Contractors who inspect dams, harbour walls, hulls and offshore steelwork need a tethered underwater vehicle that two people can launch from a small boat. Much of their work is on sloping or overhanging faces, so the vehicle must hold still at any attitude and move off in any direction. The pilot needs a fixed wide view ahead, a zoom view that tilts, and an all-round scanning sonar. Silt throws light back, so the crew must be able to set the lamps by hand, well away from the cameras. Seals and electronics are serviced on board with hand tools.

The maker is a small subsea firm. It has turning, milling, routing, welding, sheet work, printing and electronics benches, and suppliers for castings, mouldings, forgings, gears, springs, coatings and circuit boards.

| Need | Target or limit |
|---|---|
| Volume | 20 a year |
| Cost | €45,000 each; tooling €5,000 in all |
| Depth | 500 m, fresh or sea water, IP68 |
| Mass in air | 58 kg |
| Size, lamps and tether off | 900 × 850 × 650 mm |
| Speed ahead | 1 m/s |
| Attitude | any, held without drifting round |
| Supply | 400 V DC, 3,200 W, by an 11 mm tether with data |
| Zoom view | clear from 50° up to 50° down |
| Lamps | set without tools; stay put in air and water |
| Tool | 5 kg, with its own foam; one free 7/16-20 connector port |
| Lifting | 1,400 N by the tether; 700 N on each handle |

## Design

**What 500 m and a hover demand**

1. **Pressure.** At 500 m the sea presses with 1,025 × 9.81 × 500 = 5.0 MPa. I size dry housings and foam for 7.5 MPa.

2. **Mass.** A hovering vehicle must weigh what it displaces. Foam that bears 7.5 MPa weighs about 0.30 kg a litre, so each litre lifts only 0.7 kg. The sum closes at about 68.5 kg with oil and cables, over the 58 kg asked. Lighter foam would not survive the depth; about 7.4 kg must come off the steel, with the 3.1 kg of foam that floats it. Titanium is 44% lighter, so that takes 7.4 / 0.44 = 17 kg of steel, by estimate about all that cage, handles and the zoom camera's tube hold: will the buyer pay for it, or take 68.5 kg and launch it by davit? The 1,400 N lift is still 2.1 times the weight.

**Staying at any attitude**

3. **Foam above and below.** All foam on top is the usual, stable layout. Here the lower float holds about 19 litres; moved 0.43 m up, it would add 19 × 0.7 × 9.81 × 0.43 = 56 N m of righting moment. The thrusters have an estimated 80 N m. With two floats, buoyancy acts about 4 mm over the centre of gravity and rights the vehicle with 3 N m at most. A flooded bay in the lower float, a trim float and weights on studs level it. Two weights fewer at the stern would make up for the strong floor bar and handles that lifting asks, but leave the bow 1.4 N m heavy; so the bay is kept 0.9 litre smaller instead.

4. **Eight thrusters.** Four level and one upright thruster would be cheaper, but can't hold roll and pitch. I set four low and level, toed 33°, and four high, dipped 48° and turned outward. Upright upper thrusters would lift with 340 N; dipped ones lift with 4 × 85 × sin 48° = 253 N but also help ahead and sideways.

5. **Thrust.** Each motor gives 1.2 N m at 2,500 rpm, or 314 W. An ideal 118 mm propeller would make 129 N of that; I count on 85 N. The lower four push ahead with 4 × 85 × cos 33° = 285 N. A blunt 0.70 × 0.50 m front with a drag coefficient of 1 needs 175 N at 1 m/s.

**A frame that lets water through**

6. **Tube cage.** Plastic side plates are cheap, but would stand across the sideways flow and the jets. I weld 316 tube instead: two 22 × 1.2 mm rings joined by bowed posts. Laser-cut bars carry the inside. Each lower thruster stands on a 6 mm steel bracket: the peak of 120 N, 107.5 mm up, pulls two screws 30 mm from the tipping edge with 215 N each.

7. **Tether and stern.** The tether's moulded collar bears on a split acetal anchor, bolted to an 8 mm keel, so the plug carries no pull. Two upright tubes guard the pod's plugs astern and unbolt to let the pod out.

**Keeping the sea out of what turns**

8. **Oil-filled thrusters.** A dry motor would need a fast shaft seal good for 50 bar. I fill the housing with oil and press it with a spring piston of 38 mm bore. The spring's 56 to 106 N over 1,134 mm² keeps the oil 0.5 to 0.9 bar over the sea, give or take 0.16 bar for the drag of the piston's ring, within the seal's 3 bar. Frameless motors drive directly, with no gears to service.

9. **Dry pod.** An oil-filled box could be thin, but ordinary converters and capacitors aren't made for 50 bar. The 6061 tube is 134 mm across at its 5 mm wall: 7.5 × 67 / 5 = 100 MPa. Each cap has two O-rings. A 5 mm tray leads the converters' 155 W to the tube through gap pads.

**Seeing past silt and past the vehicle**

10. **Tilting camera.** Tilting both cameras would lose the steady view ahead, so only the zoom camera tilts, 60° each way. Its tube reaches 121 mm ahead of the axis and 123 mm behind, so little weight is off balance. The 3.5 N m worm motor could hold 4 kg at 89 mm, and locks itself. At 500 m the sea pushes the 17 mm shaft in with 5.0 × 227 = 1,140 N, which a needle thrust bearing takes.

11. **Lamp arms.** Rigid brackets would need tools. Bought ball-link arms hold by friction: an estimated 4.4 N m a joint, against 1.4 N m from the lamp in air.

12. **Sonar.** It stands on top at the bow under two 6 mm hoops. Their four legs cross 4 × 7.5° = 30° of its sweep, and the handles run aft from abeam of it; what they hide is to be tested in water.

**Steel and aluminium in one sea**

13. **Insulation.** Acetal clamps, saddles and lamp arms, and glass-epoxy bushes under the tilt unit, part the aluminium housings that we make from the cage; the bought sonar head is screwed to steel and has no anode, so it still needs insulating bushes and a pad under its foot. Housings are hard anodised and carry zinc anodes.

**Wiring**

14. **Connectors.** Thruster and tether plugs leave the pod aft, the rest forward. Thruster, lamp, tilt and data plugs have 3, 4, 5 and 6 contacts, so none fits another's socket. Looms run under the upper ring, tied clear of blades.

**Making 20 a year**

15. The €5,000 for tooling rules out moulds for 160 guards and 80 propellers of each hand a year.
- Rings, posts, handles: 316 tube, bent to radii that hold its thin wall, coped where they meet, TIG welded, polished.
- Bars, keels, brackets, lugs for the stern tubes: laser-cut 316 plate, kept flat.
- Thruster housings, pod, lamps: turned 6061, with cross holes drilled afterwards.
- Clamps and stands: milled acetal, one outline through the thickness.
- Guards and propellers: printed PA12.
- Floats: routed foam, painted. Deck: routed HDPE. Skids: PP sheet, bent warm.
- Bought: motors, bearings, seals, glass, connectors, converters, cameras, sonar, arms.

**Assembly and service**

16. The order follows the openings in the cage.
- Weld and polish the cage.
- Build thrusters, fill them with oil under vacuum to mid-stroke; close and pressure-test pod, cameras, tilt unit and lamps.
- Hang the upper thrusters, then slide the deck in from astern.
- Bolt down the lower stands and lay their thrusters in.
- Bring the cameras in from ahead; fit anchor and tether.
- Slide the pod in from astern, plug it in, bolt in the stern tubes.
- Bolt on floats, handles and sonar, then arms; tie the cables and trim in water.
- For service, a lower thruster lifts out of its split stand, and holes in the floats reach the screws of hangers, stands, tilt unit and fixed camera. The tether anchor's screws need the lower float off. Boards and the dry housings' O-rings need only hand tools. A thruster's new shaft seal or O-ring also asks for an oil fill under vacuum, and the tilt seals come out only with glued-in bearings: a hand pump and a puller for use on board must be worked out before release.

**Check against the brief**

| Target | Verdict |
|---|---|
| 20 a year | not shown: no process needs a larger batch, but the hours for 160 thrusters a year are still to be planned |
| Cost | not costed: hours, quotes and tooling, bending dies above all, must be summed against both limits; one thruster design used eight times, shared camera caps and windows, catalogue parts and no moulds serve it |
| 500 m, IP68 | to be tested at 7.5 MPa, glass and caps included; the depth sensor is good for 6 MPa only, so a plug takes its place in that test |
| 58 kg | missed: about 68.5 kg |
| Size | met with the lamps' arms off too: 815 × 756 × 577 mm, over stern lugs, arm lugs and sonar hoop |
| 1 m/s | to be tested; √(285/175) gives 1.28 m/s before tether drag and the thrust that propellers lose under way |
| Any attitude | to be tested; 3 N m against 80 |
| 3,200 W | to be tested: 8 × 48 V × 7 A + 155 W + about 80 W = 2,920 W, with little allowed for motor losses. All eight at their 10 A peak would exceed it, so the control board caps their sum at 8 × 7 = 56 A. With the auxiliary converter's full 24 V × 8 A = 192 W in place of the 80 W, that makes 3,035 W; the tether's loss, still to be measured, may ask for a lower cap |
| Zoom view | missed: it tilts 60° each way, but beyond about 45° up the upper ring and float cross the middle of the view (its edges sooner, by half the lens's cone), and beyond about 45° down the lower ring and the vehicle's own floor do. The tilt unit must move forward, as far as the lens's cone asks, with the fixed camera out of its way and the front posts bowed out past it; 900 − 815 = 85 mm of length are left for that, and its room between the lower thrusters' noses is still to be checked. Until then the pilot pitches the vehicle instead |
| Lamps | to be tested, joint friction when wet above all |
| Tool | met: four M8 studs, at 5 × 9.81 / 4 = 12 N each in air, and one free port; in sea water it shares those studs with five trim weights |
| Lifting | not met until the floor bar and the handles' feet are thicker, then to be proof-loaded. The tether's pull bends the anchor's foot to about 10 MPa and the keel to about 160 MPa. The floor bar at the keel's front end takes about 490 N. In 6 mm plate, like the front one, it would see 283 MPa at its middle if its welded ends turned freely, which is past yield. So it is unslotted 8 mm plate: 490 × 554 / 4 / 427 = 159 MPa even then. But the 1,400 N also bends it aft, with 1,400 × 554 / 4 / 2,133 = 91 MPa: up to 250 MPa together, past yield. It must become 10 mm plate, at 102 + 73 = 175 MPa. A handle pulled at its middle would see 276 MPa in an 18 × 2 mm tube with free ends, past yield too. So its tube is 22 × 2 mm: 700 × 572 / 4 / 577 = 174 MPa. Its feet see 107 MPa, but a pull near one end almost doubles that, to about yield: they must be 8 mm thick |

**Open points**

Not yet in the model that follows:
- the new place of tilt unit, fixed camera and front posts, the thicker floor bar and handle feet, the sonar's insulation, the pump and puller for service on board, and the buyer's answer on mass, which hold up its release; after these changes the floats must level the vehicle anew, with buoyancy still over the centre of gravity

design.py (build123d, millimetres) builds the pieces and their assembly, and ends with product, the parts list, where each made piece names the folder of its shop programs. Part 1 of 4:

FILE: design.py
import math

from build123d import *


# Open-cage inspection ROV. x points to port, y aft, z up from the skids.
# A turned outline is a list of (diameter, z) from low z to high; a third number is a chamfer, or if negative a radius.
# A groove is (floor diameter, z from, width); a thread is (diameter, pitch, z from, z to).

SIDES = (1, -1)
COARSE = {3: 0.5, 4: 0.7, 5: 0.8, 6: 1, 8: 1.25, 10: 1.5}
CLEAR = {3: 3.4, 4: 4.5, 5: 5.5, 6: 6.6, 8: 9}
UP, DOWN = (0, 0, 1), (0, 0, -1)
CORD, CORD_GROOVE = 2, 2.65  # O-ring cord and its groove's width
PORT, PORT_PITCH = 11.11, 1.27  # 7/16-20 UNF, for micro circular bulkhead connectors
BIG_PORT, BIG_PORT_PITCH = 15.88, 1.411  # 5/8-18 UNF, for the tether's bulkhead connector
PORT_THREAD = 10
LONG_THREAD, BACK_NUT_H = 28, 6  # under a right-angle plug the pod's bulkhead stands in a plain hole: it is aimed first, then drawn on its O-ring by a nut
PLUG_END, ELBOW_Z, ELBOW_END = 48, 27, 34
ELBOW, TETHER_ELBOW = (16, ELBOW_END, 12, ELBOW_Z, ELBOW_END), (22, 42, 16, 33, 30)  # barrel and height, then the outlet's diameter, height and reach
ANODE, BUTTON_ANODE = (25, 8, 5, 6), (12, 5, 4, 5)  # zinc, on each housing: diameter, height, stud and its length

# Cage
RING_D, TUBE_WALL = 22, 1.2  # the wall of rings, posts and rails
UPPER_RING, UPPER_Z = (312, 372, 100), 425  # half width, half length, bend radius
LOWER_RING, LOWER_Z = (288, 360, 90), 82
POST_BEND = 40
FRONT_POST_X, FRONT_POST_Y = 186, 390
SIDE_POST_X, SIDE_POST_Y = 337, 235
# tube, bow from the lower and from the upper ring, lower and upper bend angle, end short of the ring's centre
FRONT_POST = (20, FRONT_POST_Y - LOWER_RING[1], FRONT_POST_Y - UPPER_RING[1], 35, 22, 6)
SIDE_POST = (18, SIDE_POST_X - LOWER_RING[0], SIDE_POST_X - UPPER_RING[0], 50, 30, 7)
RAIL_D, RAIL_Z, RAIL_SHORT = 16, 284, 5
LUG_W, LUG_T, LUG_ROOT, LUG_REACH = 24, 15, 4, 29
LUG_Z = (356, 166)
BAR_W, MIDDLE_W, BAR_T, FLOOR_T, KEEL_T = 40, 30, 5, 6, 8  # cross bars and keels
END_BAR_Y, FLOOR_BAR_Y, BAR_EAR = 246, 130, (196, 58)  # the ear starts at this x and is this wide
SLOT_W, END_BAR_SLOTS, FLOOR_BAR_SLOTS = 20, (66, (92, 168)), (48, (104,))  # lightening slots: length, and centres to each side. The bars stay whole where handles and tether bend them
EDGE_BREAK = 0.4  # on the cross bars, which are too long to be tumbled
BOW_KEEL_X, BOW_KEEL_W = -76, 48  # under the feet of both cameras
BRACKET_W, BRACKET_PAD, BRACKET_FILLET = 30, 60, 8  # each lower thruster stands on steel, between floor bar and ring
STERN_POST_D, STERN_POST_X, STERN_POST_Y, STERN_LUG_W = 16, 35, 400, 30  # two tubes reach 26 astern of the pod's plugs, between the rear jets, and unbolt to let pod and deck out
TUBE_END = (2, 18, 16)  # a blind M8 insert is bonded into each end: its flange's thickness, its spigot's length, its thread's depth
BAR_TOP, BAR_UNDER = UPPER_Z + BAR_T / 2, UPPER_Z - BAR_T / 2
DECK, DECK_T = (272, 344, 74), 8  # its thickness
DECK_Z = LOWER_Z + BAR_T / 2
DECK_TOP = DECK_Z + DECK_T
DECK_WASHER = (6.4, 18, 1.6)
INSULATOR = (6.2, 8, 1.5)  # keeps the tilt housing's screws off the keel: bore, outside, flange's thickness
DECK_NOTCH = (46, 294, 6.5)  # round the tether's anchor: width, y where it starts, corner radius
DECK_WINDOW, DECK_WINDOW_X = (225, 190, 20), 132  # width, length and corner radius
STAND_OPENING = 64  # the thruster stands pass through the deck without touching it
DECK_CLIPS = [((33, 240), 0), ((130, 188), 90)]  # on the rear thrusters' cables: place, and the way to the screw
CLIP_W, CLIP_T, CLIP_SCREW = 10, 1.2, 11.5

# Floats and what they carry
UPPER_FLOAT, UPPER_FLOAT_Z, UPPER_FLOAT_H, UPPER_EDGE = (308, 368, 100), 438, 64, 22
LOWER_FLOAT, LOWER_FLOAT_Z, LOWER_FLOAT_H, LOWER_EDGE = (280, 356, 84), 5, 63, 26
TOP = UPPER_FLOAT_Z + UPPER_FLOAT_H
UPPER_STEP, STEP_END, STEP_H, STEP_CORNER = (296, 356, 84), 20, 10, 20  # the float reaches down inside the ring, from the bow to this y
TRIM_FLOAT, TRIM_FLOAT_H = (540, -172, -19, 8), 18  # before the middle bar, under the step: width, y from and to, corner radius
OPENING_R, OPENING_FLAT = 71, 4  # thruster openings
SLEEVE_D, SLEEVE_BORE, SLEEVE_FLANGE, SLEEVE_FLANGE_T = 16, 11, 28, 2  # of the same steel as the bars and bolts that they lie between
WASHER_POCKET = (34, 14)
STAND_WELL = 44  # the way in to each thruster stand's screws
# A flooded bay in the lower float offsets the cameras' weight: centre and size of its part across the stern, and of the tongue that runs forward between the skids
BAYS = [((44, 252), (412, 156)), ((37, 120), (164, 256))]
BAY_DEPTH, BAY_CORNER, BAY_DRAIN = 54, 24, 24
FLOOR_BOLTS = [(x, y) for x in (215, -215) for y in (-FLOOR_BAR_Y, FLOOR_BAR_Y)]
STUD_L, STUD_X, STERN_STUD, KEEL_ARM = 80, 148, (75, 300), 24  # each ballast stud takes five trim weights; the four on the floor bars also take a payload
STUDS = [(s * x, y) for x, y in ((STUD_X, -FLOOR_BAR_Y), (STUD_X, FLOOR_BAR_Y), STERN_STUD) for s in SIDES]
TRIM = (0, 0, 0, 0, 3, 0)  # weights on each stud in fresh water
HANDLE_BOLT_X, HANDLE_X, HANDLE_Y = 226, 268, 286
HANDLE_D, HANDLE_WALL, HANDLE_BEND, HANDLE_H, HANDLE_SUNK, HANDLE_LEAN = 22, 2, 40, 58, 16, 10
FOOT_W, FOOT_T = 32, 6
SONAR_Y, SONAR_BOLT_X, SONAR_WELL = -298, 20, 50
SONAR_PLATE, SONAR_T, SONAR_SCREW_R = (88, -42, 68, 12), FOOT_T / 2, 19  # width, front, back, corner radius
SONAR_D, SONAR_BASE, SONAR_H = 56, 22, 50
SONAR_FOOT, SONAR_SEAM, SONAR_FILL_Z = (60, 15), 30, 9  # the foot's diameter and height; where the boot begins; the oil screw in front
HOOP_D, HOOP_R, HOOP_H = 6, 46, 69  # the height of the outer hoop's centre line over the sonar plate
TOP_BOLTS = [(x * HANDLE_BOLT_X, y * HANDLE_Y) for x in SIDES for y in SIDES] + [(x * SONAR_BOLT_X, -END_BAR_Y) for x in SIDES]
SKID_X, SKID_W, SKID_T, SKID_END = 173, 32, LOWER_FLOAT_Z, 59
SKID_SCREW_Z, SKID_SCREW_Y = 44, 130
SIDE_SCREW_Y, SIDE_SCREW_Z = 250, 46
INSERT_D, INSERT_L = 10, 18
WEIGHT = (60, 80, 10, 8)  # trim weight: width, length, thickness, corner radius

# Thruster: z runs from the guard's middle to the nose, the connector points to +x.
# It is filled under vacuum with about 85 ml of oil, and plugged with the pin's groove held level with the nose: that is mid-stroke, with 9 ml to spare each way, of which 60 K of warming take 3.6
BODY_D, BODY_END, SPIGOT_D, TAIL_D, TAIL_END, SHOULDER = 64, 122, 52, 34, 10, 26
STATOR_D, STACK_Z, STACK_L, WINDING, ROTOR_BORE = 50, 52, 40, 4, 16
SHAFT_D, BEARING_D, BEARING_W, SEAL_D, SEAL_W = 12, 28, 8, 22, 7
BEARING_SEAT = BEARING_D + 0.02  # H7: the outer rings slide in. The other seats of bearings and seals stand at their nominal size, for k5, N7 and H8
TRACK_D, TRACK_END = 11.9, 34  # the seal's track is plunge-ground, then hard chromed to 11.98 and 65 HRC; the tail bearing passes over it freely
SEAL_Z, SEAL_WALL, SEAL_GROOVE = 13.1, 23, (23, 12, 1.1)  # a DIN 472 circlip keeps the seal in against the oil
WAVE_WASHER = (23, 27.6, 0.3, 1.4)  # behind the plate's bearing, which floats: bore, outside, sheet, working height
TAIL_BEARING_Z, PLATE_Z, PLATE_END = 36, 98, 109
WAVE_Z = PLATE_Z + BEARING_W
PLATE_FLOOR = WAVE_Z + WAVE_WASHER[3]
HOUSING_OUT = [(TAIL_D, TAIL_END, 0.7), (TAIL_D, SHOULDER), (55, SHOULDER), (BODY_D, 46, -30), (BODY_D, BODY_END, 0.4)]
HOUSING_IN = [(SEAL_D, TAIL_END, 0.7), (SEAL_D, SEAL_Z + SEAL_W + 0.3), (18, SEAL_Z + SEAL_W + 0.3), (18, SEAL_WALL), (26, SEAL_WALL), (26, TAIL_BEARING_Z), (BEARING_SEAT, TAIL_BEARING_Z), (BEARING_SEAT, 45, 0.5),
              (47.5, 45), (47.5, STACK_Z), (STATOR_D + 0.05, STACK_Z), (STATOR_D + 0.05, PLATE_Z, 0.3), (SPIGOT_D, PLATE_Z), (SPIGOT_D, BODY_END - 2.2), (SPIGOT_D + 1.2, BODY_END)]
PLATE_OUT = [(SPIGOT_D - 0.05, PLATE_Z, 0.4), (SPIGOT_D - 0.05, PLATE_END, 0.4)]
PLATE_IN = [(BEARING_SEAT, PLATE_Z, 0.5), (BEARING_SEAT, PLATE_FLOOR), (5, PLATE_FLOOR), (5, PLATE_END)]
LEAD_HOLE_R, LEAD_HOLE_D, LEAD_ANGLE, BUSH_BORE = 19, 7, 120, 5.6
PLATE_PIN, PLATE_PIN_AT, PLATE_PIN_OUT = (2, 6), (23.4, 60), 2.5  # it clocks the plate to the nose
NOSE_STEP, NOSE_D, NOSE_END, NOSE_PORT_Z, PIN_D, PIN_END = 148, 50, 192, 135, 6, 206
CYLINDER_D, CYLINDER_END, PISTON_Z, PISTON_L, STROKE = 38, 180, 151, 6, 8  # oil compensator
PORT_RELIEF = (39.6, 141.5, 3)  # the piston's ring passes the ports untouched: bore, its end, length of the 15 degree lead-in
NOSE_ANODE = (15, 180, 186)  # radius, angle, seat
NOSE_OUT = [(SPIGOT_D - 0.08, PLATE_END, 0.7), (SPIGOT_D - 0.08, BODY_END), (BODY_D, BODY_END, 0.4), (BODY_D, NOSE_STEP, 0.3), (NOSE_D, NOSE_STEP), (NOSE_D, NOSE_END, -19)]
NOSE_IN = [(CYLINDER_D + 4, PLATE_END), (PORT_RELIEF[0], BODY_END), PORT_RELIEF[:2], (CYLINDER_D, sum(PORT_RELIEF[1:])), (CYLINDER_D, CYLINDER_END),
           (PIN_D + 0.2, CYLINDER_END), (PIN_D + 0.2, NOSE_END)]
NOSE_GROOVES = [(48.8, 114, CORD_GROOVE)]
NOSE_SCREW_R, GUARD_SCREW_R, FILL_ANGLE, SPOT_DEPTH = 29, 22.5, 180, 2
NOSE_SCREW_AT, GUARD_SCREW_AT = (60, 135, 225, 300), (0, 120, 240)
PISTON_PLAY = 0.4  # the acetal rim stays free in its bore when warm and wet
PISTON_OUT = [(8, PLATE_END + STROKE, 0.5), (8, PISTON_Z), (CYLINDER_D - PISTON_PLAY, PISTON_Z, 0.4), (CYLINDER_D - PISTON_PLAY, PISTON_Z + PISTON_L, 0.4), (26, PISTON_Z + PISTON_L),
              (26, CYLINDER_END - STROKE, 0.7), (PIN_D, CYLINDER_END - STROKE), (PIN_D, PIN_END, 0.5)]
PISTON_GROOVES = [(34.5, PISTON_Z + 1.7, CORD_GROOVE)]  # 12 % squeeze: the ring drags about 18 N
FILL_MARK = (PIN_D - 0.6, NOSE_END, 0.9)
SPRING = (31, 2.2, 2.75, 49)  # outside, wire, active coils, free length: 56 to 106 N over the stroke keep the oil 0.5 to 0.9 bar over the sea
SPRING_FITTED = CYLINDER_END - PISTON_Z - PISTON_L
PROP_D, HUB_D, HUB_Z, PROP_PITCH, BLADES, BLADE_EDGE = 118, 28, (-16, 8), 80, 3, 1
BLADE = [(11, 22, 5), (25, 32, 4), (42, 42, 3), (60, 44, 2.4)]  # radius, chord, thickness
DRIVE_PIN, DRIVE_PIN_Z = (3, 20), 5.5
SHAFT_THREAD = (8, COARSE[8], -27, -13.6)
SHAFT_OUT = [(8, SHAFT_THREAD[2], 1), (8, -11), (TRACK_D, -11, 0.8), (TRACK_D, TRACK_END), (SHAFT_D, TRACK_END), (SHAFT_D, TAIL_BEARING_Z + BEARING_W), (16, TAIL_BEARING_Z + BEARING_W),
             (20, 48), (20, STACK_Z), (ROTOR_BORE - 0.04, STACK_Z), (ROTOR_BORE - 0.04, PLATE_Z, 0.5), (SHAFT_D, PLATE_Z), (SHAFT_D, PLATE_Z + BEARING_W - 0.4, 0.6)]
SHAFT_GROOVES = [(6.2, SHAFT_THREAD[3], 2.5)]
GUARD_D, GUARD_BORE, GUARD_L, GUARD_HUB_Z, SPOKE_T = 130, PROP_D + 4, 44, 18, 5
LOWER_THRUSTER_Z, TOE, PLUG_LEAN = 192, 33, 25
FRONT_GUARD, REAR_GUARD = (243, -150), (170, 295)
UPPER_GUARD, UPPER_TOE, UPPER_DIP = (172, 160, 436), 40, 48
CLAMP_AT, HANGER_SHIFT = 85, 7  # along the thruster

# Slit and split clamps: bore, wall, leg width, distance between the foot screws, thickness
SLIT, EAR, JAWS, CLAMP_FILLET = 5, 13, (9, 14), 6
THRUSTER_CLAMP = (BODY_D + 0.1, 9, 44, 28, 20)
HANGER_CLAMP = (*THRUSTER_CLAMP[:4], 25)
STAND_CLAMP, STAND_ROWS = (*THRUSTER_CLAMP[:3], 24, 40), (10, -10)  # the peak thrust's 13 N m pries each of the four screws with 215 N
STAND_INSERT = (10, 14)  # outer thread and length; it is drawn down on the bracket, steel on steel
CAMERA_CLAMP = (94.1, 8, 38, 22, 20)
POD_CLAMP = (140.1, 9, 100, 76, 20)
TETHER_CLAMP, ANCHOR_ROWS = (28.1, 10, 40, 24, 40), (13, -13)
HANGER_LEG = (BAR_UNDER - UPPER_GUARD[2] + CLAMP_AT * math.sin(math.radians(UPPER_DIP))) / math.cos(math.radians(UPPER_DIP))

# Electronics pod: z runs aft from the tube's front end
POD_D, POD_BORE, POD_SEAL, POD_L, POD_Y, POD_Z = 140, 124, 125, 340, -14, 332  # honed tube, with an H9 bore
POD_SPIGOT, POD_FLANGE, POD_RECESS, POD_SCREW_R = 20, 14, (113, 6), 66.3  # the recess: diameter, floor
POD_WAIST = (134, 28, 246, 8)  # between the hangers: diameter, z from and to, ramp. The 5 mm wall takes 100 MPa at 75 bar, and would bear twice that
POD_TUBE_OUT = [(POD_D, 0, 0.5), (POD_D, POD_WAIST[1]), (POD_WAIST[0], POD_WAIST[1] + POD_WAIST[3]), (POD_WAIST[0], POD_WAIST[2] - POD_WAIST[3]), (POD_D, POD_WAIST[2]), (POD_D, POD_L, 0.5)]
POD_MOUTH = (126.6, 3)  # 15 degree lead-in for the rings
POD_TUBE_IN = [(POD_MOUTH[0], 0), (POD_SEAL, POD_MOUTH[1]), (POD_SEAL, 22), (POD_BORE, 24), (POD_BORE, POD_L - 24), (POD_SEAL, POD_L - 22), (POD_SEAL, POD_L - POD_MOUTH[1]), (POD_MOUTH[0], POD_L)]
POD_CAP_OUT = [(POD_D, -POD_FLANGE, 0.5), (POD_D, 0, 0.5), (POD_SEAL - 0.1, 0), (POD_SEAL - 0.1, POD_SPIGOT, 1)]
POD_CAP_IN = [(0, POD_RECESS[1]), (POD_RECESS[0], POD_RECESS[1]), (POD_RECESS[0], POD_SPIGOT, 1)]
POD_CORD, POD_GROOVES = 3.5, [(119.3, 4, 4.15), (119.3, 12, 4.15)]
POD_SCREW_AT, JACK_AT = (0, 60, 120, 180, 240, 300), (90, 270)  # two M4 x 35 screws in the jacking holes push a cap off
SERRATED_WASHER = (4.3, 7, 0.5)
# Eight ports on each cap, with 14 mm between the plugs' sleeves. Angles run from port toward up.
POD_PORT_R, POD_PORTS, POD_INNER_R = 44, [22.5 + 45 * k for k in range(8)], 24
# Each plug's port, and the way in which its cable leaves
THRUSTER_LEADS = [(7, 0), (4, 180), (6, 270), (5, 270), (1, 30), (2, 150), (0, 0), (3, 180)]  # rear cap
LAMP_LEADS, DATA_LEADS, TILT_LEAD = [(0, 0), (3, 180)], [(4, 180), (1, 0), (6, 270), (2, 40)], (5, 270)  # front cap; data: wide camera, zoom camera, sounder, sonar
SPARE_PORT, VACUUM_AT, POD_ANODE_AT, EARTH_AT = 7, 90, 270, (180, 90)
LEAK_STRIP = (10, 1, 290)  # width, thickness and length, along the bore's floor: 6 ml wet it, and the lowest live lead lies 550 ml up
TRAY_W, TRAY_L, TRAY_T, TRAY_DROP, TRAY_REACH = 120.5, 276, 5, 6, 310  # 5 thick, to lead 155 W of the converters' loss to the tube with a rise of 35 K
PAD_T = 2  # gap pads between tray and tube, squeezed to between 1.45 and 1.75
TAB_X, TAB_W, TAB_H, TAB_SCREW, TRAY_EARTH = 21, 12, 29, 21, (40, 10)
SHEET_BEND = 1.5  # inner radius, in thicknesses
BOARD_T, STANDOFF_H = 1.6, 10
DRIVER, DRIVER_HOLES = (56, 46), [(24, 19), (-24, 19), (-24, -19), (24, -19)]
DRIVERS = [(x * 29.5, 106 + 48 * k) for x in SIDES for k in range(4)]
DRIVER_PLUGS = (0, 17.5), (-23.5, 8.5), (23.5, 4.5)  # motor, 48 V, bus
CONTROLLER, CONTROLLER_Y = (112, 78), 41
CONTROLLER_PLUGS = {"lamp": [(x, 33) for x in (40, 30, -40, -30)], "bus": [(x, 33) for x in (17, -17)], "tilt": [(0, 33)], "depth": [(0, -28)], "leak": [(13, -28)],
                    "supply": [(-28, -28)], "host": [(28, -28)]}
CONTROLLER_HOLES = [(x * 52, y * 35) for x in SIDES for y in SIDES]
# width, length, height and the pitch of the four corner inserts each way, then where each one lies on the tray
CONVERTER, CONVERTERS = (61, 58, 13, 50.8, 48.3), [(-25, y) for y in (44, 118, 178, 238)]  # standard half brick, 2.00 x 1.90 in; its screws lie between the standoffs
QUARTER_BRICK, AUX_AT, FILTER_AT = (37, 58, 13, 26.2, 47.2), (31, 170), (31, 240)  # standard quarter brick, 1.03 x 1.86 in
MODEM, MODEM_AT = (44, 100, 14, 36, 92), (31, 70)
TETHER_Y, TETHER_Z, TETHER_D, BOOT_START, BOOT_L = 320, 150, 11, -28, 240

# Cameras: z points along the view, from the tube's front end
CAMERA_D, CAMERA_BORE, CAMERA_SEAL, ROUND_L, STEEL_L = 94, 84, 85, 72, 244
WINDOW_D, WINDOW_T, BEZEL_D, BEZEL_END, BEZEL_FLATS = 90, 15, 110, 13, (8, 107, -12)  # flats: count, size across, z from
BEZEL_THREAD, CAP_THREAD = (100, 1.5, -20, 0), (88, 1.5, 2.5, 9)
WINDOW_GROOVE = (93.1, -9, CORD_GROOVE)
BEZEL_OUT = [(105, -26, 0.7), (105, -15), (BEZEL_D, -14), (BEZEL_D, BEZEL_END, 1)]
ROUND_BEZEL_OUT = [(BEZEL_D, -26, 1), (BEZEL_D, BEZEL_END, -3)]
BEZEL_IN = [(BEZEL_THREAD[0], -26), (BEZEL_THREAD[0], 0.5), (97.4, 0.5), (97.4, 6), (94.3, 6), (94.3, BEZEL_END, 0.5)]
BEZEL_GROOVES = [(100.6, -2.5, 3)]
PORT_RING_OUT = [(97, 0, 0.5), (97, 6), (94, 6), (94, BEZEL_END + 1, 0.7)]
PORT_RING_IN = [(64, 0), (64, 2), (82, BEZEL_END + 1)]
CAP_FLANGE, CAP_FLOOR = 8, 10
CAMERA_CAP_OUT = [(CAMERA_D, -CAP_FLANGE, 1.5), (CAMERA_D, 0), (CAP_THREAD[0], 0), (CAP_THREAD[0], CAP_THREAD[3], 0.8), (CAMERA_SEAL - 0.1, CAP_THREAD[3]), (CAMERA_SEAL - 0.1, 25, 1)]
CAMERA_CAP_IN = [(0, CAP_FLOOR), (68, CAP_FLOOR), (68, 25, 0.5)]
CAP_SEALS = [(81.8, 15, CORD_GROOVE), (81.8, 20, CORD_GROOVE)]
CAMERA_ANODE, PORT_RING_HOLE_R = (0, 27), 43.5
STEEL_RELIEF = (89, 32, 8)  # the steel tube's wall is thinned between its ends: bore, distance from each end, ramp
GLASS_BEVEL = (0.7, 2.5)  # each window's lead-in for its ring
CAP_GROOVES = [(85.6, 0, 2.5), *CAP_SEALS]
CHASSIS_W, CHASSIS_T, CHASSIS_DROP, CHASSIS_FOOT, CHASSIS_SCREW = 40, 2, 24, 18, (13, -12)
# block camera: body length, lens length, then its back from the cap's flange
ROUND_MODULE, STEEL_MODULE, MODULE_W, MODULE_SCREWS = (27, 12, 16), (80, 28, 118), 44, (12, 21)
STEADY_OUT, STEADY_IN = [(50, 0, 0.5), (50, 24), (CAMERA_BORE - 0.5, 24, 0.7), (CAMERA_BORE - 0.5, 30, 1.5)], [(42.2, 0, 0.7), (42.2, 30, 2)]  # steadies the zoom lens in its tube
ROUND_CAMERA_AT, ROUND_CLAMP_Y = (-72, -364, 259), -324
PIVOT, PIVOT_Z, LOOK_DOWN, TILT_LIMIT = (54, -215, 248), -121, 58, 60
CRADLE = (-65, -38, -22, 36)  # across the camera: back, front, low, high
CRADLE_Z, CRADLE_SCREW, BAND_AT, BAND_W, BAND_T = (-48, 40), 13, (32, -40), 12, 0.7  # z from the pivot
BAND_SLOTS = (8, 4)  # count, and degrees between them
SOUNDER_D, SOUNDER_AT, SOUNDER_Z, SOUNDER_FACE = 56, (-47, 60), (-54, 22), 42

# Tilt unit: z is the shaft, from the housing's outer face, and x points up
TILT_FACE_X = PIVOT[0] + CRADLE[0] - 6
TILT_TOP, TILT_HALF, TILT_BOSS, TILT_STEP, TILT_FLOOR, TILT_BACK, TILT_CORNER = 32, 34, 28, -46, -56, -97, 12
TILT_FOOT, TILT_FOOT_SCREWS = DECK_TOP - PIVOT[2], (18, -71)
CAVITY, LID_T, LID_END = (-120, 21, 21.5, 5.5), 8, -132  # x from, x to, half width, corner radius
LID_SEAL, LID_GROOVE_DEPTH = 2.8, 1.55
LID_SCREWS = [(x, y * 29.5) for x in (12, -52, -116) for y in SIDES]
TILT_BORES = [(30, -14), (28.02, -52), (25, TILT_FLOOR)]  # H7: the outer rings slide in, with retaining compound, and the outer seal ends flush
TILT_SEAL_W, BACKING_T = 5, 2
STOP_PIN, STOP_R, STOP_AT, STOP_OUT, STOP_SLOT, OVERRUN = (5, 12), 22, 180, 5, 6, 2  # a pin in a slot of the flange stops the shaft so many degrees past its range
BACKING_OUT, BACKING_IN = [(TILT_BORES[0][0] - 0.1, 0, 0.2), (TILT_BORES[0][0] - 0.1, BACKING_T, 0.2)], [(17.3, 0), (17.3, BACKING_T)]  # one carries the heel of each seal; the lips face the sea
TILT_BEARING_W, TILT_BEARINGS, TILT_PORT = 7, (TILT_BORES[1][1], -22), (-108, -76)  # 30 apart: the overhung cameras load the outer one with 145 N, of 2250
# At 500 m the sea pushes the shaft in with 1140 N. A collar leads that to a needle thrust bearing and a spacer on to the housing's shoulder, past the balls of both bearings.
THRUST_BEARING, COLLAR_L = (15.1, 27.7, 3, 1), 5  # bore, outside, cage with shaft washer, housing washer
SPACER_Z, COLLAR_Z = TILT_BEARINGS[0] + TILT_BEARING_W, TILT_BEARINGS[1] - COLLAR_L
SPACER_L = COLLAR_Z - sum(THRUST_BEARING[2:]) - SPACER_Z
COLLAR_OUT, COLLAR_IN = [(27, 0, 0.3), (27, COLLAR_L - 1, 0.3), (18.5, COLLAR_L - 1), (18.5, COLLAR_L)], [(15.1, 0), (15.1, COLLAR_L, 0.3)]
SPACER_OUT, SPACER_IN = [(27.9, 0, 0.2), (27.9, SPACER_L, 0.2)], [(25, 0), (25, 1), (16, 1), (16, SPACER_L)]
KEY, KEY_Z, KEY_SEAT, KEYWAY = (3, 16), 10.5, 2.7, 5.9  # DIN 6885 A: section and length, its middle from the gearbox, floors of shaft's and hub's keyway from the axis; 5 N m press it with 85 MPa
MOTOR_SHAFT_D, MOTOR_SHAFT_L, KEYWAY_END = 9, 20, -35  # the broach runs out into a cross hole
GEARBOX_SCREWS = [(-35, 15), (-35, -15)]
TILT_ANODE = (-136, 0)
TILT_SHAFT_END = TILT_FLOOR + 1.4
TILT_SHAFT_OUT = [(15, TILT_SHAFT_END, 0.3), (15, -15), (16.4, -15), (17, -13.4), (17, 1), (48, 1, 0.5), (48, 6, 0.5), (12, 6), (12, 9, 0.5)]
TILT_SHAFT_IN = [(MOTOR_SHAFT_D + 0.03, TILT_SHAFT_END), (MOTOR_SHAFT_D + 0.03, KEYWAY_END + 2.5), (0, KEYWAY_END + 2.5)]
TILT_SHAFT_GROOVES = [(14.3, TILT_BEARINGS[0] - 1.3, 1.3), (14.6, KEYWAY_END - 2.5, 5)]  # for the circlip, and for the cross hole's burr

# Lamps: z points along the beam, from the bezel's face; the arm's stud enters from -y
LAMP_D, LAMP_BACK, LAMP_NECK, LAMP_STUD_Z, GLASS_D, GLASS_Z, LED_BOARD_Z = 78, -102, 50, -76, 62, (-16, -6), -25.2
LAMP_THREAD = (72, 1, -17, GLASS_Z[1])
LAMP_OUT = [(32, LAMP_BACK, 0.5), (LAMP_NECK, -89), (LAMP_NECK, -63), (LAMP_THREAD[0], -50, -8), (LAMP_THREAD[0], GLASS_Z[1], 0.7)]
REFLECTOR_Z, LED_SEAT_Z = -22, LED_BOARD_Z - 4
LED_SEAT_OUT, LED_SEAT_IN = [(55.95, LED_SEAT_Z, 0.3), (55.95, REFLECTOR_Z, 0.3)], [(8, LED_SEAT_Z), (8, LED_BOARD_Z), (53, LED_BOARD_Z), (53, REFLECTOR_Z)]
LAMP_IN = [(0, -68), (40, -68), (40, -63), (53, -55), (53, LED_SEAT_Z), (56, LED_SEAT_Z), (56, GLASS_Z[0]), (GLASS_D, GLASS_Z[0]), (GLASS_D, GLASS_Z[1], 0.5)]
LAMP_RELIEF, LAMP_SEAL = (70.4, -19.5, 2.5), (65.1, -11.8, CORD_GROOVE)
LAMP_RING_Z = -3  # the bezel presses a bright ring on the glass
LAMP_RING_OUT, LAMP_RING_IN = [(67.6, GLASS_Z[1], 0.3), (67.6, LAMP_RING_Z, 0.3), (62.7, LAMP_RING_Z), (62.7, -0.5)], [(55, GLASS_Z[1]), (55, -5), (61, -0.5)]
LAMP_BEZEL_OUT = [(LAMP_D, -20, 1), (LAMP_D, 0, -2.5)]
LAMP_BEZEL_IN = [(LAMP_THREAD[0], -20), (LAMP_THREAD[0], GLASS_Z[1] + 0.5), (68, GLASS_Z[1] + 0.5), (68, LAMP_RING_Z), (63, LAMP_RING_Z), (63, 0, 0.5)]
LAMP_BEZEL_GROOVES = [(72.5, -7.5, 2)]
LAMP_ANODE_AT = -40  # on the neck, beside the arm
REFLECTOR_OUT = [(55.8, REFLECTOR_Z, 0.3), (55.8, GLASS_Z[0] - 0.1, 0.3)]
LED_RINGS, LED_CUP, LED_BOARD_D, LED_SCREW = ((16, 8), (5.5, 2)), (5, 9.5), 52, (22, 22.5)  # radius and count; throat and mouth; screw radius and angle

# Lamp arms: a bought flex arm of ball links on a fork
FORK_D, FORK_SLOT, FORK_END, FORK_BOLT_SEAT = 40, 14, 31, 15
FORK_OUT = [(FORK_D, -10, 0.5), (FORK_D, 18), (34, FORK_END, 0.5)]
FORK_SWING = 52  # each way, until the fork's tail meets the post
BALL_R, LINK_PITCH, LINK_D, LINK_BORE, SOCKET_LIP, ROOT_BALL, TIP_L, BALL_SWING = 12.5, 22, 33, 12, 4.4, 46, 16, 22
LINK_SHOULDER, LINK_WAIST = (24, 11.5), 4  # where the socket ends, and the middle of its barrel
BALL_GRIP = 0.03  # each socket is sprung over its ball, which gives 2.3 N m; the lamp asks 1.4 in air and 0.7 in water
BALL_GROOVE = (21, 1.7, CORD_GROOVE)  # for a friction ring, which gives 2.1 N m more
# side, lug height, fork's swing, ball joints, their two bend angles in each third of the arm, the lamp's twist
ARMS = [(1, LUG_Z[0], -40, 7, ((-4, -16), (2, -9), (3, -13)), -77),
        (1, LUG_Z[1], -22, 6, ((16, 6), (-5, 9), (-13, -12)), -116),
        (-1, LUG_Z[0], -20, 9, ((-14, 6), (-3, -11), (-1, -14)), 83),
        (-1, LUG_Z[1], 2, 9, ((3, 3), (0, 0), (-10, -1)), 46)]

# Cable ties
CABLE_D, TIE_W, TIE_T = 7, 3.6, 1.2
UPPER_TIES, LOWER_TIES, LOWER_TIE_RISE = (43, 206), (-114, -40, 130, 159), 65
UPPER_CORNER_TIES, LOWER_CORNER_TIES = (50,), (22, 58)  # degrees round the port bow's corner
LOOM_D, LOOM_TIES, LOOM_DROP = 22, (-110, 110), 55  # the loom under each upper side tube
ARM_TIES = [(k, j) for k, arm in enumerate(ARMS) for j in range(2, arm[3] - 3, 3)]  # arm and link
SPLICE, SPLICES = (20, 85), [((298, -262, 150), (305, -260, 235)), ((-284, -294, 245), (-268, -294, 328))]  # diameter and length; each one's two ends
POST_TIES = [(-1, z) for z in (267, 230, 154, 148)] + [(1, z) for z in (330, 270, 261, 248, 208, 148)]


def sin(angle):
    return math.sin(math.radians(angle))


def cos(angle):
    return math.cos(math.radians(angle))


def polar(radius, angle, *z):
    return (radius * cos(angle), radius * sin(angle), *z)


def frame(origin, z_dir, x_dir):
    return Location(Plane(origin, x_dir, z_dir))


def point(place, *at):
    return (place * Pos(*at)).position


def way(place, *along):
    return point(place, *along) - place.position


def beside(tube, cable=CABLE_D):
    """From the centre of a tube to that of a cable which is tied to it."""
    return (tube + cable) / 2 + 0.3


def edge_of(outline, inside=False):
    """A turned outline with its chamfers and radii drawn in: (diameter, z, radius of the arc that ends there, positive if it turns left)."""
    beyond = 1000 if inside else 0
    spots = [Vector(beyond, outline[0][1]), *(Vector(p[0] / 2, p[1]) for p in outline), Vector(beyond, outline[-1][1])]
    drawn = []
    for before, here, after, given in zip(spots, spots[1:], spots[2:], outline):
        if len(given) == 2:
            drawn.append((2 * here.X, here.Y, 0))
            continue
        into, out, size = (here - before).normalized(), (after - here).normalized(), given[2]
        back = size if size > 0 else -size * math.tan(math.radians(into.get_angle(out)) / 2)
        a, b = here - into * back, here + out * back
        drawn += [(2 * a.X, a.Y, 0), (2 * b.X, b.Y, 0 if size > 0 else math.copysign(size, into.cross(out).Z))]
    return drawn


def half_section(out, bore=None, grooves=(), inner_grooves=()):
    """The half section of a turned piece, to be revolved about Z."""
    bore = edge_of(bore, True) if bore else [(0, out[0][1], 0), (0, out[-1][1], 0)]
    out = edge_of(out)
    bore = [(0, out[0][1], 0)] * (bore[0][1] > out[0][1]) + bore + [(0, out[-1][1], 0)] * (bore[-1][1] < out[-1][1])
    with BuildSketch(Plane.XZ) as section:
        with BuildLine():
            for side in (out, bore, [out[0], bore[0]], [(*out[-1][:2], 0), (*bore[-1][:2], 0)]):
                for (d0, z0, _), (d1, z1, radius) in zip(side, side[1:]):
                    if radius:
                        RadiusArc((d0 / 2, z0), (d1 / 2, z1), -radius)
                    else:
                        Line((d0 / 2, z0), (d1 / 2, z1))
        make_face()
        for floor, z, width in grooves:
            with Locations((floor / 2, z)):
                Rectangle(20, width, align=(Align.MIN, Align.MIN), mode=Mode.SUBTRACT)
        for floor, z, width in inner_grooves:
            with Locations((0, z)):
                Rectangle(floor / 2, width, align=(Align.MIN, Align.MIN), mode=Mode.SUBTRACT)
    return section.sketch


def hole(at, along, d, depth, **more):
    return dict(at=tuple(at), along=tuple(along), d=d, depth=depth, **more)


def tapped(at, along, size, length, pitch=None, depth=None):
    pitch = pitch or COARSE[size]
    steps = 20 if size - pitch < 13 else 4  # drills to the mm
    return hole(at, along, round((size - pitch) * steps) / steps, depth or length + 2 * pitch + 0.5, tap=size, tap_depth=length, pitch=pitch)


def drilled(holes):
    """What drills, taps and countersinks take away; a thread stands at its major diameter."""
    cutters = []
    for h in holes:
        r, depth = h.get("ream", h["d"]) / 2, h["depth"]
        rim = [(r, -0.01)]
        if "tap" in h:
            rim = [(h["tap"] / 2, -0.01), (h["tap"] / 2, h["tap_depth"]), (r, h["tap_depth"])]
        if "countersink" in h:
            rim = [(h["countersink"] / 2 + 0.01, -0.01), (r, h["countersink"] / 2 - r)]
        tip = r / math.tan(math.radians(h.get("angle", 118) / 2))
        with BuildPart() as cutter:
            with BuildSketch(Plane.XZ):
                Polygon((0, -0.01), *rim, (r, depth), (0, depth + round(tip, 6)), align=None)
            revolve(axis=Axis.Z)
        cutters.append(Location(Plane(h["at"], z_dir=h["along"])) * cutter.part)
    return cutters


def looped(circles, gap):
    """The outline of a band drawn tight round circles (x, y, radius), given anticlockwise."""
    runs = []
    for a, b in zip(circles, circles[1:] + circles[:1]):
        span = Vector(b[0] - a[0], b[1] - a[1])
        runs.append(math.degrees(math.atan2(span.Y, span.X) - math.acos((a[2] - b[2]) / span.length)))
    with BuildSketch() as loop:
        with BuildLine():
            for k, (x, y, r) in enumerate(circles):
                CenterArc((x, y), r + gap, runs[k - 1], (runs[k] - runs[k - 1]) % 360)
                nx, ny, nr = circles[(k + 1) % len(circles)]
                Line(Vector(x, y) + polar(r + gap, runs[k]), Vector(nx, ny) + polar(nr + gap, runs[k]))
        make_face()
    return loop.sketch


def slab(size):
    with BuildSketch() as plan:
        RectangleRounded(2 * size[0], 2 * size[1], size[2])
    return plan.sketch


def module_inserts(size):
    return [(x * size[3] / 2, y * size[4] / 2) for x in SIDES for y in SIDES]


# Where the units stand
def thruster_place(side, guard, nose, plug):
    return frame(guard, Vector(side * nose[0], *nose[1:]), Vector(side * plug[0], *plug[1:]))


LOWER_AXES = [(s, (s * FRONT_GUARD[0], FRONT_GUARD[1], LOWER_THRUSTER_Z), -1) for s in SIDES] + [(s, (s * REAR_GUARD[0], REAR_GUARD[1], LOWER_THRUSTER_Z), 1) for s in SIDES]
UPPER_AXES = [(s, (s * UPPER_GUARD[0], end * UPPER_GUARD[1], UPPER_GUARD[2]), end) for end in (-1, 1) for s in SIDES]
THRUSTERS = [thruster_place(s, guard, (end * sin(TOE), -cos(TOE), 0), (-end * sin(PLUG_LEAN) * cos(TOE), -sin(PLUG_LEAN) * sin(TOE), -cos(PLUG_LEAN))) for s, guard, end in LOWER_AXES]
THRUSTERS += [thruster_place(s, guard, (cos(UPPER_DIP) * sin(UPPER_TOE), end * cos(UPPER_DIP) * cos(UPPER_TOE), -sin(UPPER_DIP)), (cos(UPPER_TOE), -end * sin(UPPER_TOE), 0)) for s, guard, end in UPPER_AXES]
RIGHT_HANDED, LEFT_HANDED = (0, 3, 5, 6), (1, 2, 4, 7)


def clamp_place(centre, axis, leg):
    """A clamp with its bore along axis and its leg as near to that way as it can be."""
    return frame(centre, axis, Vector(axis).cross(Vector(leg)))


STANDS = [clamp_place(point(t, 0, 0, CLAMP_AT), way(t, 0, 0, s * end), DOWN) for t, (s, _, end) in zip(THRUSTERS, LOWER_AXES)]
HANGERS = [clamp_place(point(t, 0, 0, CLAMP_AT + HANGER_SHIFT), way(t, *UP), UP) for t in THRUSTERS[4:]]
HANGER_FOOT = Pos(0, -HANGER_LEG, -HANGER_SHIFT) * Rot(90 + UPPER_DIP, 0, 0)  # its z points out of the slanted foot
POD_HANGERS = [clamp_place((0, y, POD_Z), (0, 1, 0), UP) for y in (0, END_BAR_Y)]
CAMERA_STAND = clamp_place((ROUND_CAMERA_AT[0], ROUND_CLAMP_Y, ROUND_CAMERA_AT[2]), (0, 1, 0), DOWN)
TETHER_STAND = clamp_place((0, TETHER_Y, TETHER_Z), (0, 1, 0), DOWN)
POD = frame((0, POD_Y, POD_Z), (0, 1, 0), (1, 0, 0))
POD_CAPS = [POD, POD * Pos(0, 0, POD_L) * Rot(180, 0, 0)]
FLIP = Rot(180, 0, 0)
TRAY = Pos(0, POD_Y + POD_L - POD_RECESS[1] - TRAY_REACH, POD_Z - TRAY_DROP)
ROUND_CAMERA = frame(ROUND_CAMERA_AT, (0, -1, 0), (1, 0, 0))
CRADLE_PLACE = Pos(PIVOT) * Rot(90 + LOOK_DOWN, 0, 0)
STEEL_CAMERA = CRADLE_PLACE * Pos(0, 0, -PIVOT_Z)
CAMERAS = [ROUND_CAMERA, STEEL_CAMERA]
CAMERA_CAPS = [ROUND_CAMERA * Pos(0, 0, -ROUND_L), STEEL_CAMERA * Pos(0, 0, -STEEL_L)]
SOUNDER = CRADLE_PLACE * Pos(*SOUNDER_AT, 0)
TILT = frame((TILT_FACE_X, *PIVOT[1:]), (1, 0, 0), UP)
KEY_PLACE = frame((KEY_SEAT, 0, KEY_Z), (1, 0, 0), UP)  # on the gear motor
SONAR = Pos(0, SONAR_Y, TOP + SONAR_T)
ANCHOR_SCREWS = [(s * TETHER_CLAMP[3] / 2, TETHER_Y + row) for row in ANCHOR_ROWS for s in SIDES]
STAND_FEET = [tuple(place.position)[:2] for place in STANDS]
STAND_SCREWS = [tuple(point(place, s * STAND_CLAMP[3] / 2, 0, row))[:2] for place in STANDS for row in STAND_ROWS for s in SIDES]
BRACKETS = [frame((*at, DECK_Z - FLOOR_T / 2), (0, 0, -s * end), (s, 0, 0)) * Pos(0, 0, -FLOOR_T / 2) for at, (s, _, end) in zip(STAND_FEET, LOWER_AXES)]
STERN_POSTS = [Pos(s * STERN_POST_X, STERN_POST_Y, 0) for s in SIDES]
STERN_LUGS = [place * end for end in (Pos(0, 0, LOWER_Z) * FLIP, Pos(0, 0, UPPER_Z)) for place in STERN_POSTS]
TILT_SCREWS = [tuple(point(TILT, 0, s * TILT_FOOT_SCREWS[0], TILT_FOOT_SCREWS[1]))[:2] for s in SIDES]
CAMERA_STAND_SCREWS = [tuple(point(CAMERA_STAND, s * CAMERA_CLAMP[3] / 2, 0, 0))[:2] for s in SIDES]
DECK_SCREWS = TILT_SCREWS + CAMERA_STAND_SCREWS
HANGER_SCREWS = [tuple(point(place * HANGER_FOOT, s * THRUSTER_CLAMP[3] / 2, 0, 0))[:2] for place in HANGERS for s in SIDES]
POD_SCREWS = [(s * POD_CLAMP[3] / 2, y) for y in (0, END_BAR_Y) for s in SIDES]
CLIP_PLACES = [Pos(s * x, y, DECK_TOP) * Rot(0, 0, 90 - s * (90 - angle)) for s in SIDES for (x, y), angle in DECK_CLIPS]
CLIP_SCREWS = [tuple(point(place, CLIP_SCREW, 0, 0))[:2] for place in CLIP_PLACES]
INSERTS = [((s * SKID_X, end * LOWER_FLOAT[1], SKID_SCREW_Z), (0, end, 0)) for s in SIDES for end in SIDES]
INSERTS += [((s * SKID_X, end * SKID_SCREW_Y, LOWER_FLOAT_Z), DOWN) for s in SIDES for end in SIDES]
INSERTS += [((s * LOWER_FLOAT[0], end * SIDE_SCREW_Y, SIDE_SCREW_Z), (s, 0, 0)) for s in SIDES for end in SIDES]
MODULES = [(CONVERTER, at) for at in CONVERTERS] + [(QUARTER_BRICK, AUX_AT), (QUARTER_BRICK, FILTER_AT), (MODEM, MODEM_AT)]
MODULE_HOLES = [(x + u, y + v) for size, (x, y) in MODULES for u, v in module_inserts(size)]
BOARD_POSTS = [(x + u, y + v) for x, y in DRIVERS for u, v in DRIVER_HOLES] + [(u, CONTROLLER_Y + v) for u, v in CONTROLLER_HOLES]
LEDS = [polar(radius, 360 * k / count) for radius, count in LED_RINGS for k in range(count)]
LED_SCREWS = [polar(LED_SCREW[0], LED_SCREW[1] + turn) for turn in (0, 180)]


def arm_places(side, z, swing, balls, bends, twist):
    """The fork, the piece beyond each ball joint, and the lamp."""
    fork = Pos(side * (SIDE_POST_X + LUG_REACH), -SIDE_POST_Y, z) * Rot(0, 0, (0 if side > 0 else 180) + swing) * Rot(0, 90, 0)
    links, place = [], fork * Pos(0, 0, ROOT_BALL)
    for k in range(balls):
        links.append(place * Rot(*bends[3 * k // balls], 0))
        place = links[-1] * Pos(0, 0, LINK_PITCH)
    return fork, links, links[-1] * Rot(0, 0, twist) * frame((-LAMP_STUD_Z, 0, TIP_L + LAMP_NECK / 2 - 1), (1, 0, 0), (0, 1, 0))


FORKS, LINKS, LAMPS = zip(*(arm_places(*arm) for arm in ARMS))

# Cage
def post_course(post):
    """Straights and bend angles of a post, from the lower ring's centre to the upper one's."""
    _, low_bow, high_bow, low, high, _ = post
    ends = [(bow - POST_BEND * (1 - cos(angle))) / sin(angle) for bow, angle in ((low_bow, low), (high_bow, high))]
    middle = UPPER_Z - LOWER_Z - sum(end * cos(angle) + POST_BEND * sin(angle) for end, angle in zip(ends, (low, high)))
    return [ends[0], (low, POST_BEND), middle, (high, POST_BEND), ends[1]]


def post_ends(post):
    return [(0, 0), (post[1] - post[2], UPPER_Z - LOWER_Z)]


def post_tube(post):
    """Start, heading and course of the tube, which stops short of both rings' centres."""
    first, *middle, last = post_course(post)
    return polar(post[5], 90 - post[3]), 90 - post[3], [first - post[5], *middle, last - post[5]]


def ring_tube(ring):
    width, length, radius = ring
    return (-width, 0), -90, [length - radius, (90, radius), 2 * (width - radius), (90, radius), length - radius]


def hoop_rod(height):
    leg = height - HOOP_R - 0.5
    return (HOOP_R, 0.5), 90, [leg, (180, HOOP_R), leg]


HANDLE_LEG = HANDLE_H + HANDLE_SUNK - HANDLE_BEND
HANDLE_TUBE = ((HANDLE_Y, -HANDLE_SUNK), 90, [HANDLE_LEG, (90, HANDLE_BEND), 2 * (HANDLE_Y - HANDLE_BEND), (90, HANDLE_BEND), HANDLE_LEG])


def bent(tube, d, wall=0, copes=()):
    """Tube or rod bent to the left in the XY plane, coped to the rings."""
    at, heading, course = tube
    with BuildPart() as piece:
        with BuildLine() as path:
            for step in course:
                if isinstance(step, tuple):
                    at = JernArc(at, polar(1, heading), step[1], step[0]) @ 1
                    heading += step[0]
                else:
                    at = PolarLine(at, step, heading) @ 1
        with BuildSketch(Plane(tube[0], x_dir=UP, z_dir=polar(1, tube[1], 0))):
            Circle(d / 2)
            if wall:
                Circle(d / 2 - wall, mode=Mode.SUBTRACT)
        sweep(path=path.wire())
        for centre in copes:
            with Locations(centre):
                Cylinder(RING_D / 2, 2 * d, mode=Mode.SUBTRACT)
    return piece.part


def make_upper_ring_half():
    return bent(ring_tube(UPPER_RING), RING_D, TUBE_WALL)


def make_lower_ring_half():
    return bent(ring_tube(LOWER_RING), RING_D, TUBE_WALL)


def make_front_post():
    return bent(post_tube(FRONT_POST), FRONT_POST[0], TUBE_WALL, post_ends(FRONT_POST))


def make_side_post():
    return bent(post_tube(SIDE_POST), SIDE_POST[0], TUBE_WALL, post_ends(SIDE_POST))


def make_handle():
    return bent(HANDLE_TUBE, HANDLE_D, HANDLE_WALL)


def make_outer_hoop():
    return bent(hoop_rod(HOOP_H), HOOP_D)


def make_inner_hoop():
    return bent(hoop_rod(HOOP_H - HOOP_D), HOOP_D)


def make_side_rail():
    with BuildPart() as rail:
        with BuildSketch(Plane.YZ):
            Circle(RAIL_D / 2)
            Circle(RAIL_D / 2 - TUBE_WALL, mode=Mode.SUBTRACT)
        extrude(amount=SIDE_POST_Y - RAIL_SHORT, both=True)
        with Locations((SIDE_POST_Y, 0), (-SIDE_POST_Y, 0)):
            Cylinder(SIDE_POST[0] / 2, 2 * RAIL_D, mode=Mode.SUBTRACT)
    return rail.part


LUG_HOLES = [hole((LUG_REACH, 0, LUG_T / 2), DOWN, 6.2, LUG_T + 1)]


def lug_outline():
    with BuildSketch() as plan:
        with Locations((LUG_ROOT, 0)):
            Rectangle(LUG_REACH - LUG_ROOT, LUG_W, align=(Align.MIN, Align.CENTER))
        with Locations((LUG_REACH, 0)):
            Circle(LUG_W / 2)
        Circle(SIDE_POST[0] / 2, mode=Mode.SUBTRACT)
    return plan.sketch


def make_arm_lug():
    with BuildPart() as lug:
        extrude(lug_outline(), LUG_T / 2, both=True)
        add(drilled(LUG_HOLES), mode=Mode.SUBTRACT)
    return lug.part


def bar_outline(ring, holes, ears=False, width=BAR_W, slots=None):
    half = ring[0] - RING_D / 2
    with BuildSketch() as plan:
        Rectangle(2 * half, width)
        for s in SIDES if ears else ():
            Polygon(*[(s * x, y) for x, y in [(BAR_EAR[0] - BAR_W, -BAR_W / 2), (BAR_EAR[0], -BAR_EAR[1]), (half - BAR_W, -BAR_EAR[1]), (half, -BAR_W / 2)][::s]], align=None)
        for x, y, size in holes:
            with Locations((x, y)):
                Circle(CLEAR[size] / 2, mode=Mode.SUBTRACT)
        if slots:
            with Locations(*[(s * x, 0) for s in SIDES for x in slots[1]]):
                SlotOverall(slots[0], SLOT_W, mode=Mode.SUBTRACT)
    return plan.sketch


def cross_bar(outline, thickness, holes=()):
    """Its outline and its slots are chamfered on both faces."""
    with BuildPart() as bar:
        extrude(outline, thickness)
        chamfer(bar.faces().filter_by(Axis.Z).edges().filter_by(lambda e: not e.is_closed), EDGE_BREAK)
        if holes:
            add(drilled(holes), mode=Mode.SUBTRACT)
    return bar.part


def end_bar_outline():
    holes = [(x, y + END_BAR_Y, 8) for x, y in TOP_BOLTS if y < 0] + [(x, y + END_BAR_Y, 6) for x, y in HANGER_SCREWS if y < 0]
    return bar_outline(UPPER_RING, holes + [(x, y, 6) for x, y in POD_SCREWS[:2]], ears=True, slots=END_BAR_SLOTS)


def make_end_bar():
    return cross_bar(end_bar_outline(), BAR_T)


def middle_bar_outline():
    return bar_outline(UPPER_RING, [(x, y, 6) for x, y in POD_SCREWS[:2]], width=MIDDLE_W)


def make_middle_bar():
    return cross_bar(middle_bar_outline(), BAR_T)


STUD_HOLES = [tapped((s * STUD_X, 0, FLOOR_T), DOWN, 8, FLOOR_T + 2.5) for s in SIDES]


def floor_bar_outline():
    return bar_outline(LOWER_RING, [(x, 0, 8) for x, y in FLOOR_BOLTS if y > 0], slots=FLOOR_BAR_SLOTS)


def make_floor_bar():
    return cross_bar(floor_bar_outline(), FLOOR_T, STUD_HOLES)


# Spot faces under the rear bar let the float's sleeves stand as high as under the front one
REAR_BAR_HOLES = [tapped((s * STUD_X, 0, KEEL_T), DOWN, 8, KEEL_T + 2.5) for s in SIDES]
REAR_BAR_HOLES += [hole((x, 0, 0), UP, SLEEVE_D + 1, KEEL_T - FLOOR_T, angle=180) for x, y in FLOOR_BOLTS if y > 0]


def rear_floor_bar_outline():
    return bar_outline(LOWER_RING, [(x, 0, 8) for x, y in FLOOR_BOLTS if y > 0])


def make_rear_floor_bar():
    """It holds the keel's front end against the tether's pull, so it is as thick as the keel and has no slots."""
    return cross_bar(rear_floor_bar_outline(), KEEL_T, REAR_BAR_HOLES)


KEEL_HOLES = [hole((*at, KEEL_T), DOWN, CLEAR[6], KEEL_T + 1) for at in ANCHOR_SCREWS] + [tapped((*at, KEEL_T), DOWN, 8, KEEL_T + 2.5) for at in STUDS[4:]]


def keel_outline(width, arms=False):
    """From floor bar to ring, under the deck"""
    start = FLOOR_BAR_Y + BAR_W / 2
    with BuildSketch() as plan:
        with Locations((0, start)):
            Rectangle(width, LOWER_RING[1] - RING_D / 2 - start, align=(Align.CENTER, Align.MIN))
        if arms:
            with Locations((0, STERN_STUD[1])):
                SlotCenterToCenter(2 * STERN_STUD[0], KEEL_ARM)
    return plan.sketch


def make_keel():
    """It takes the tether's pull, and its arms carry the stern's ballast."""
    with BuildPart() as keel:
        extrude(keel_outline(BAR_W, arms=True), KEEL_T)
        add(drilled(KEEL_HOLES), mode=Mode.SUBTRACT)
    return keel.part


def make_bow_keel():
    """Both cameras are bolted to it, through the deck."""
    with BuildPart() as keel:
        with BuildSketch():
            add(keel_outline(BOW_KEEL_W), rotation=180)
            for screws, d in ((TILT_SCREWS, INSULATOR[1] + 0.4), (CAMERA_STAND_SCREWS, CLEAR[6])):
                with Locations(*[(x - BOW_KEEL_X, y) for x, y in screws]):
                    Circle(d / 2, mode=Mode.SUBTRACT)
        extrude(amount=FLOOR_T)
    return keel.part


def stand_bracket(k):
    """A pad under the k-th thruster stand, with one leg along x to the ring and one along y to the floor bar."""
    x, y = STAND_FEET[k]
    with BuildPart() as bracket:
        with BuildSketch() as plan:
            Circle(BRACKET_PAD / 2)
            Rectangle(LOWER_RING[0] - RING_D / 2 - abs(x), BRACKET_W, align=(Align.MIN, Align.CENTER))
            Rectangle(BRACKET_W, abs(y) - FLOOR_BAR_Y - BAR_W / 2, align=(Align.CENTER, Align.MIN))
            fillet(plan.vertices().sort_by_distance((0, 0, 0))[:4], BRACKET_FILLET)
            with Locations(*[tuple(point(BRACKETS[k].inverse(), *at))[:2] for at in STAND_SCREWS[4 * k:4 * k + 4]]):
                Circle(CLEAR[6] / 2, mode=Mode.SUBTRACT)
        extrude(amount=FLOOR_T)
    return bracket.part


def make_front_stand_bracket():
    return stand_bracket(0)


def make_rear_stand_bracket():
    return stand_bracket(2)


def stern_lug(ring):
    with BuildPart() as lug:
        with BuildSketch():
            Rectangle(STERN_LUG_W, STERN_POST_Y - ring[1] - RING_D / 2, align=(Align.CENTER, Align.MAX))
            Circle(STERN_LUG_W / 2)
            Circle(CLEAR[8] / 2, mode=Mode.SUBTRACT)
        extrude(amount=FLOOR_T)
    return lug.part


def make_lower_stern_lug():
    return stern_lug(LOWER_RING)


def make_upper_stern_lug():
    return stern_lug(UPPER_RING)


STERN_POST_L = UPPER_Z - LOWER_Z - FLOOR_T - 2 * TUBE_END[0]


def make_stern_post():
    with BuildPart() as post:
        with BuildSketch():
            Circle(STERN_POST_D / 2)
            Circle(STERN_POST_D / 2 - TUBE_WALL, mode=Mode.SUBTRACT)
        extrude(amount=STERN_POST_L)
    return post.part


DECK_HOLES = [hole((*at, DECK_T), DOWN, CLEAR[6], DECK_T) for at in DECK_SCREWS] + [hole((*at, DECK_T), DOWN, CLEAR[8], DECK_T) for at in FLOOR_BOLTS + STUDS]
CLIP_HOLES = [tapped((*at, DECK_T), DOWN, 4, DECK_T + 1.5) for at in CLIP_SCREWS]


def deck_outline():
    width, start, corner = DECK_NOTCH
    with BuildSketch() as plan:
        add(slab(DECK))
        with Locations((0, start)):
            RectangleRounded(width, 2 * (DECK[1] - start), corner, align=(Align.CENTER, Align.MIN), mode=Mode.SUBTRACT)
    return plan.sketch


def deck_windows():
    with BuildSketch() as plan:
        with Locations((DECK_WINDOW_X, 0), (-DECK_WINDOW_X, 0)):
            RectangleRounded(*DECK_WINDOW)
    return plan.sketch


def make_deck():
    with BuildPart() as deck:
        extrude(deck_outline(), DECK_T)
        extrude(deck_windows(), DECK_T, mode=Mode.SUBTRACT)
        with Locations(*STAND_FEET):
            Hole(STAND_OPENING / 2)
        add(drilled(DECK_HOLES + CLIP_HOLES), mode=Mode.SUBTRACT)
    return deck.part


def make_trim_weight():
    with BuildPart() as weight:
        with BuildSketch():
            RectangleRounded(*WEIGHT[:2], WEIGHT[3])
            Circle(WEIGHT[2] / 2, mode=Mode.SUBTRACT)
        extrude(amount=WEIGHT[2])
    return weight.part


# With that grade the vehicle weighs 67 kg dry, 68.5 with oil and cables, and displaces 68.7 litres: it floats by 2 N in fresh water, and sea water asks five more weights, on the floor bars' studs.
# Buoyancy acts 4 mm over the centre of gravity, which rights it with 3 N m at most: the thrusters, with 80 N m, hold it upright, on its side or nose down.
OPENINGS = [Pos(*guard[:2], 0) * Rot(0, 0, math.degrees(math.atan2(-end * cos(UPPER_TOE), -s * sin(UPPER_TOE)))) for s, guard, end in UPPER_AXES]
UPPER_FLOAT_HOLES = [hole((*at, UPPER_FLOAT_H), DOWN, SLEEVE_D, UPPER_FLOAT_H + STEP_H) for at in TOP_BOLTS + HANGER_SCREWS + POD_SCREWS]  # sleeves, and ways in for the key
HANDLE_POCKET, HANDLE_POCKETS = (30, HANDLE_SUNK + 4), [(x * HANDLE_X, y * HANDLE_Y) for x in SIDES for y in SIDES]
LOWER_FLOAT_HOLES = [hole((*at, 0), UP, SLEEVE_D, LOWER_FLOAT_H) for at in FLOOR_BOLTS + DECK_SCREWS]  # sleeves, and ways in to the cameras' screws
STEP_OPENING, STEP_POCKET, STEP_SLEEVES = (OPENING_R + 2, 28), SLEEVE_FLANGE + 2, [at for at in TOP_BOLTS if at[1] < STEP_END]
INSERT_HOLES = [hole(Vector(at) - (0, 0, LOWER_FLOAT_Z), -Vector(out), INSERT_D, INSERT_L) for at, out in INSERTS]


def opening_run(z):
    """How far the scoop's centre lies from the guard's, at height z in the float."""
    return OPENING_FLAT + z / math.tan(math.radians(UPPER_DIP))
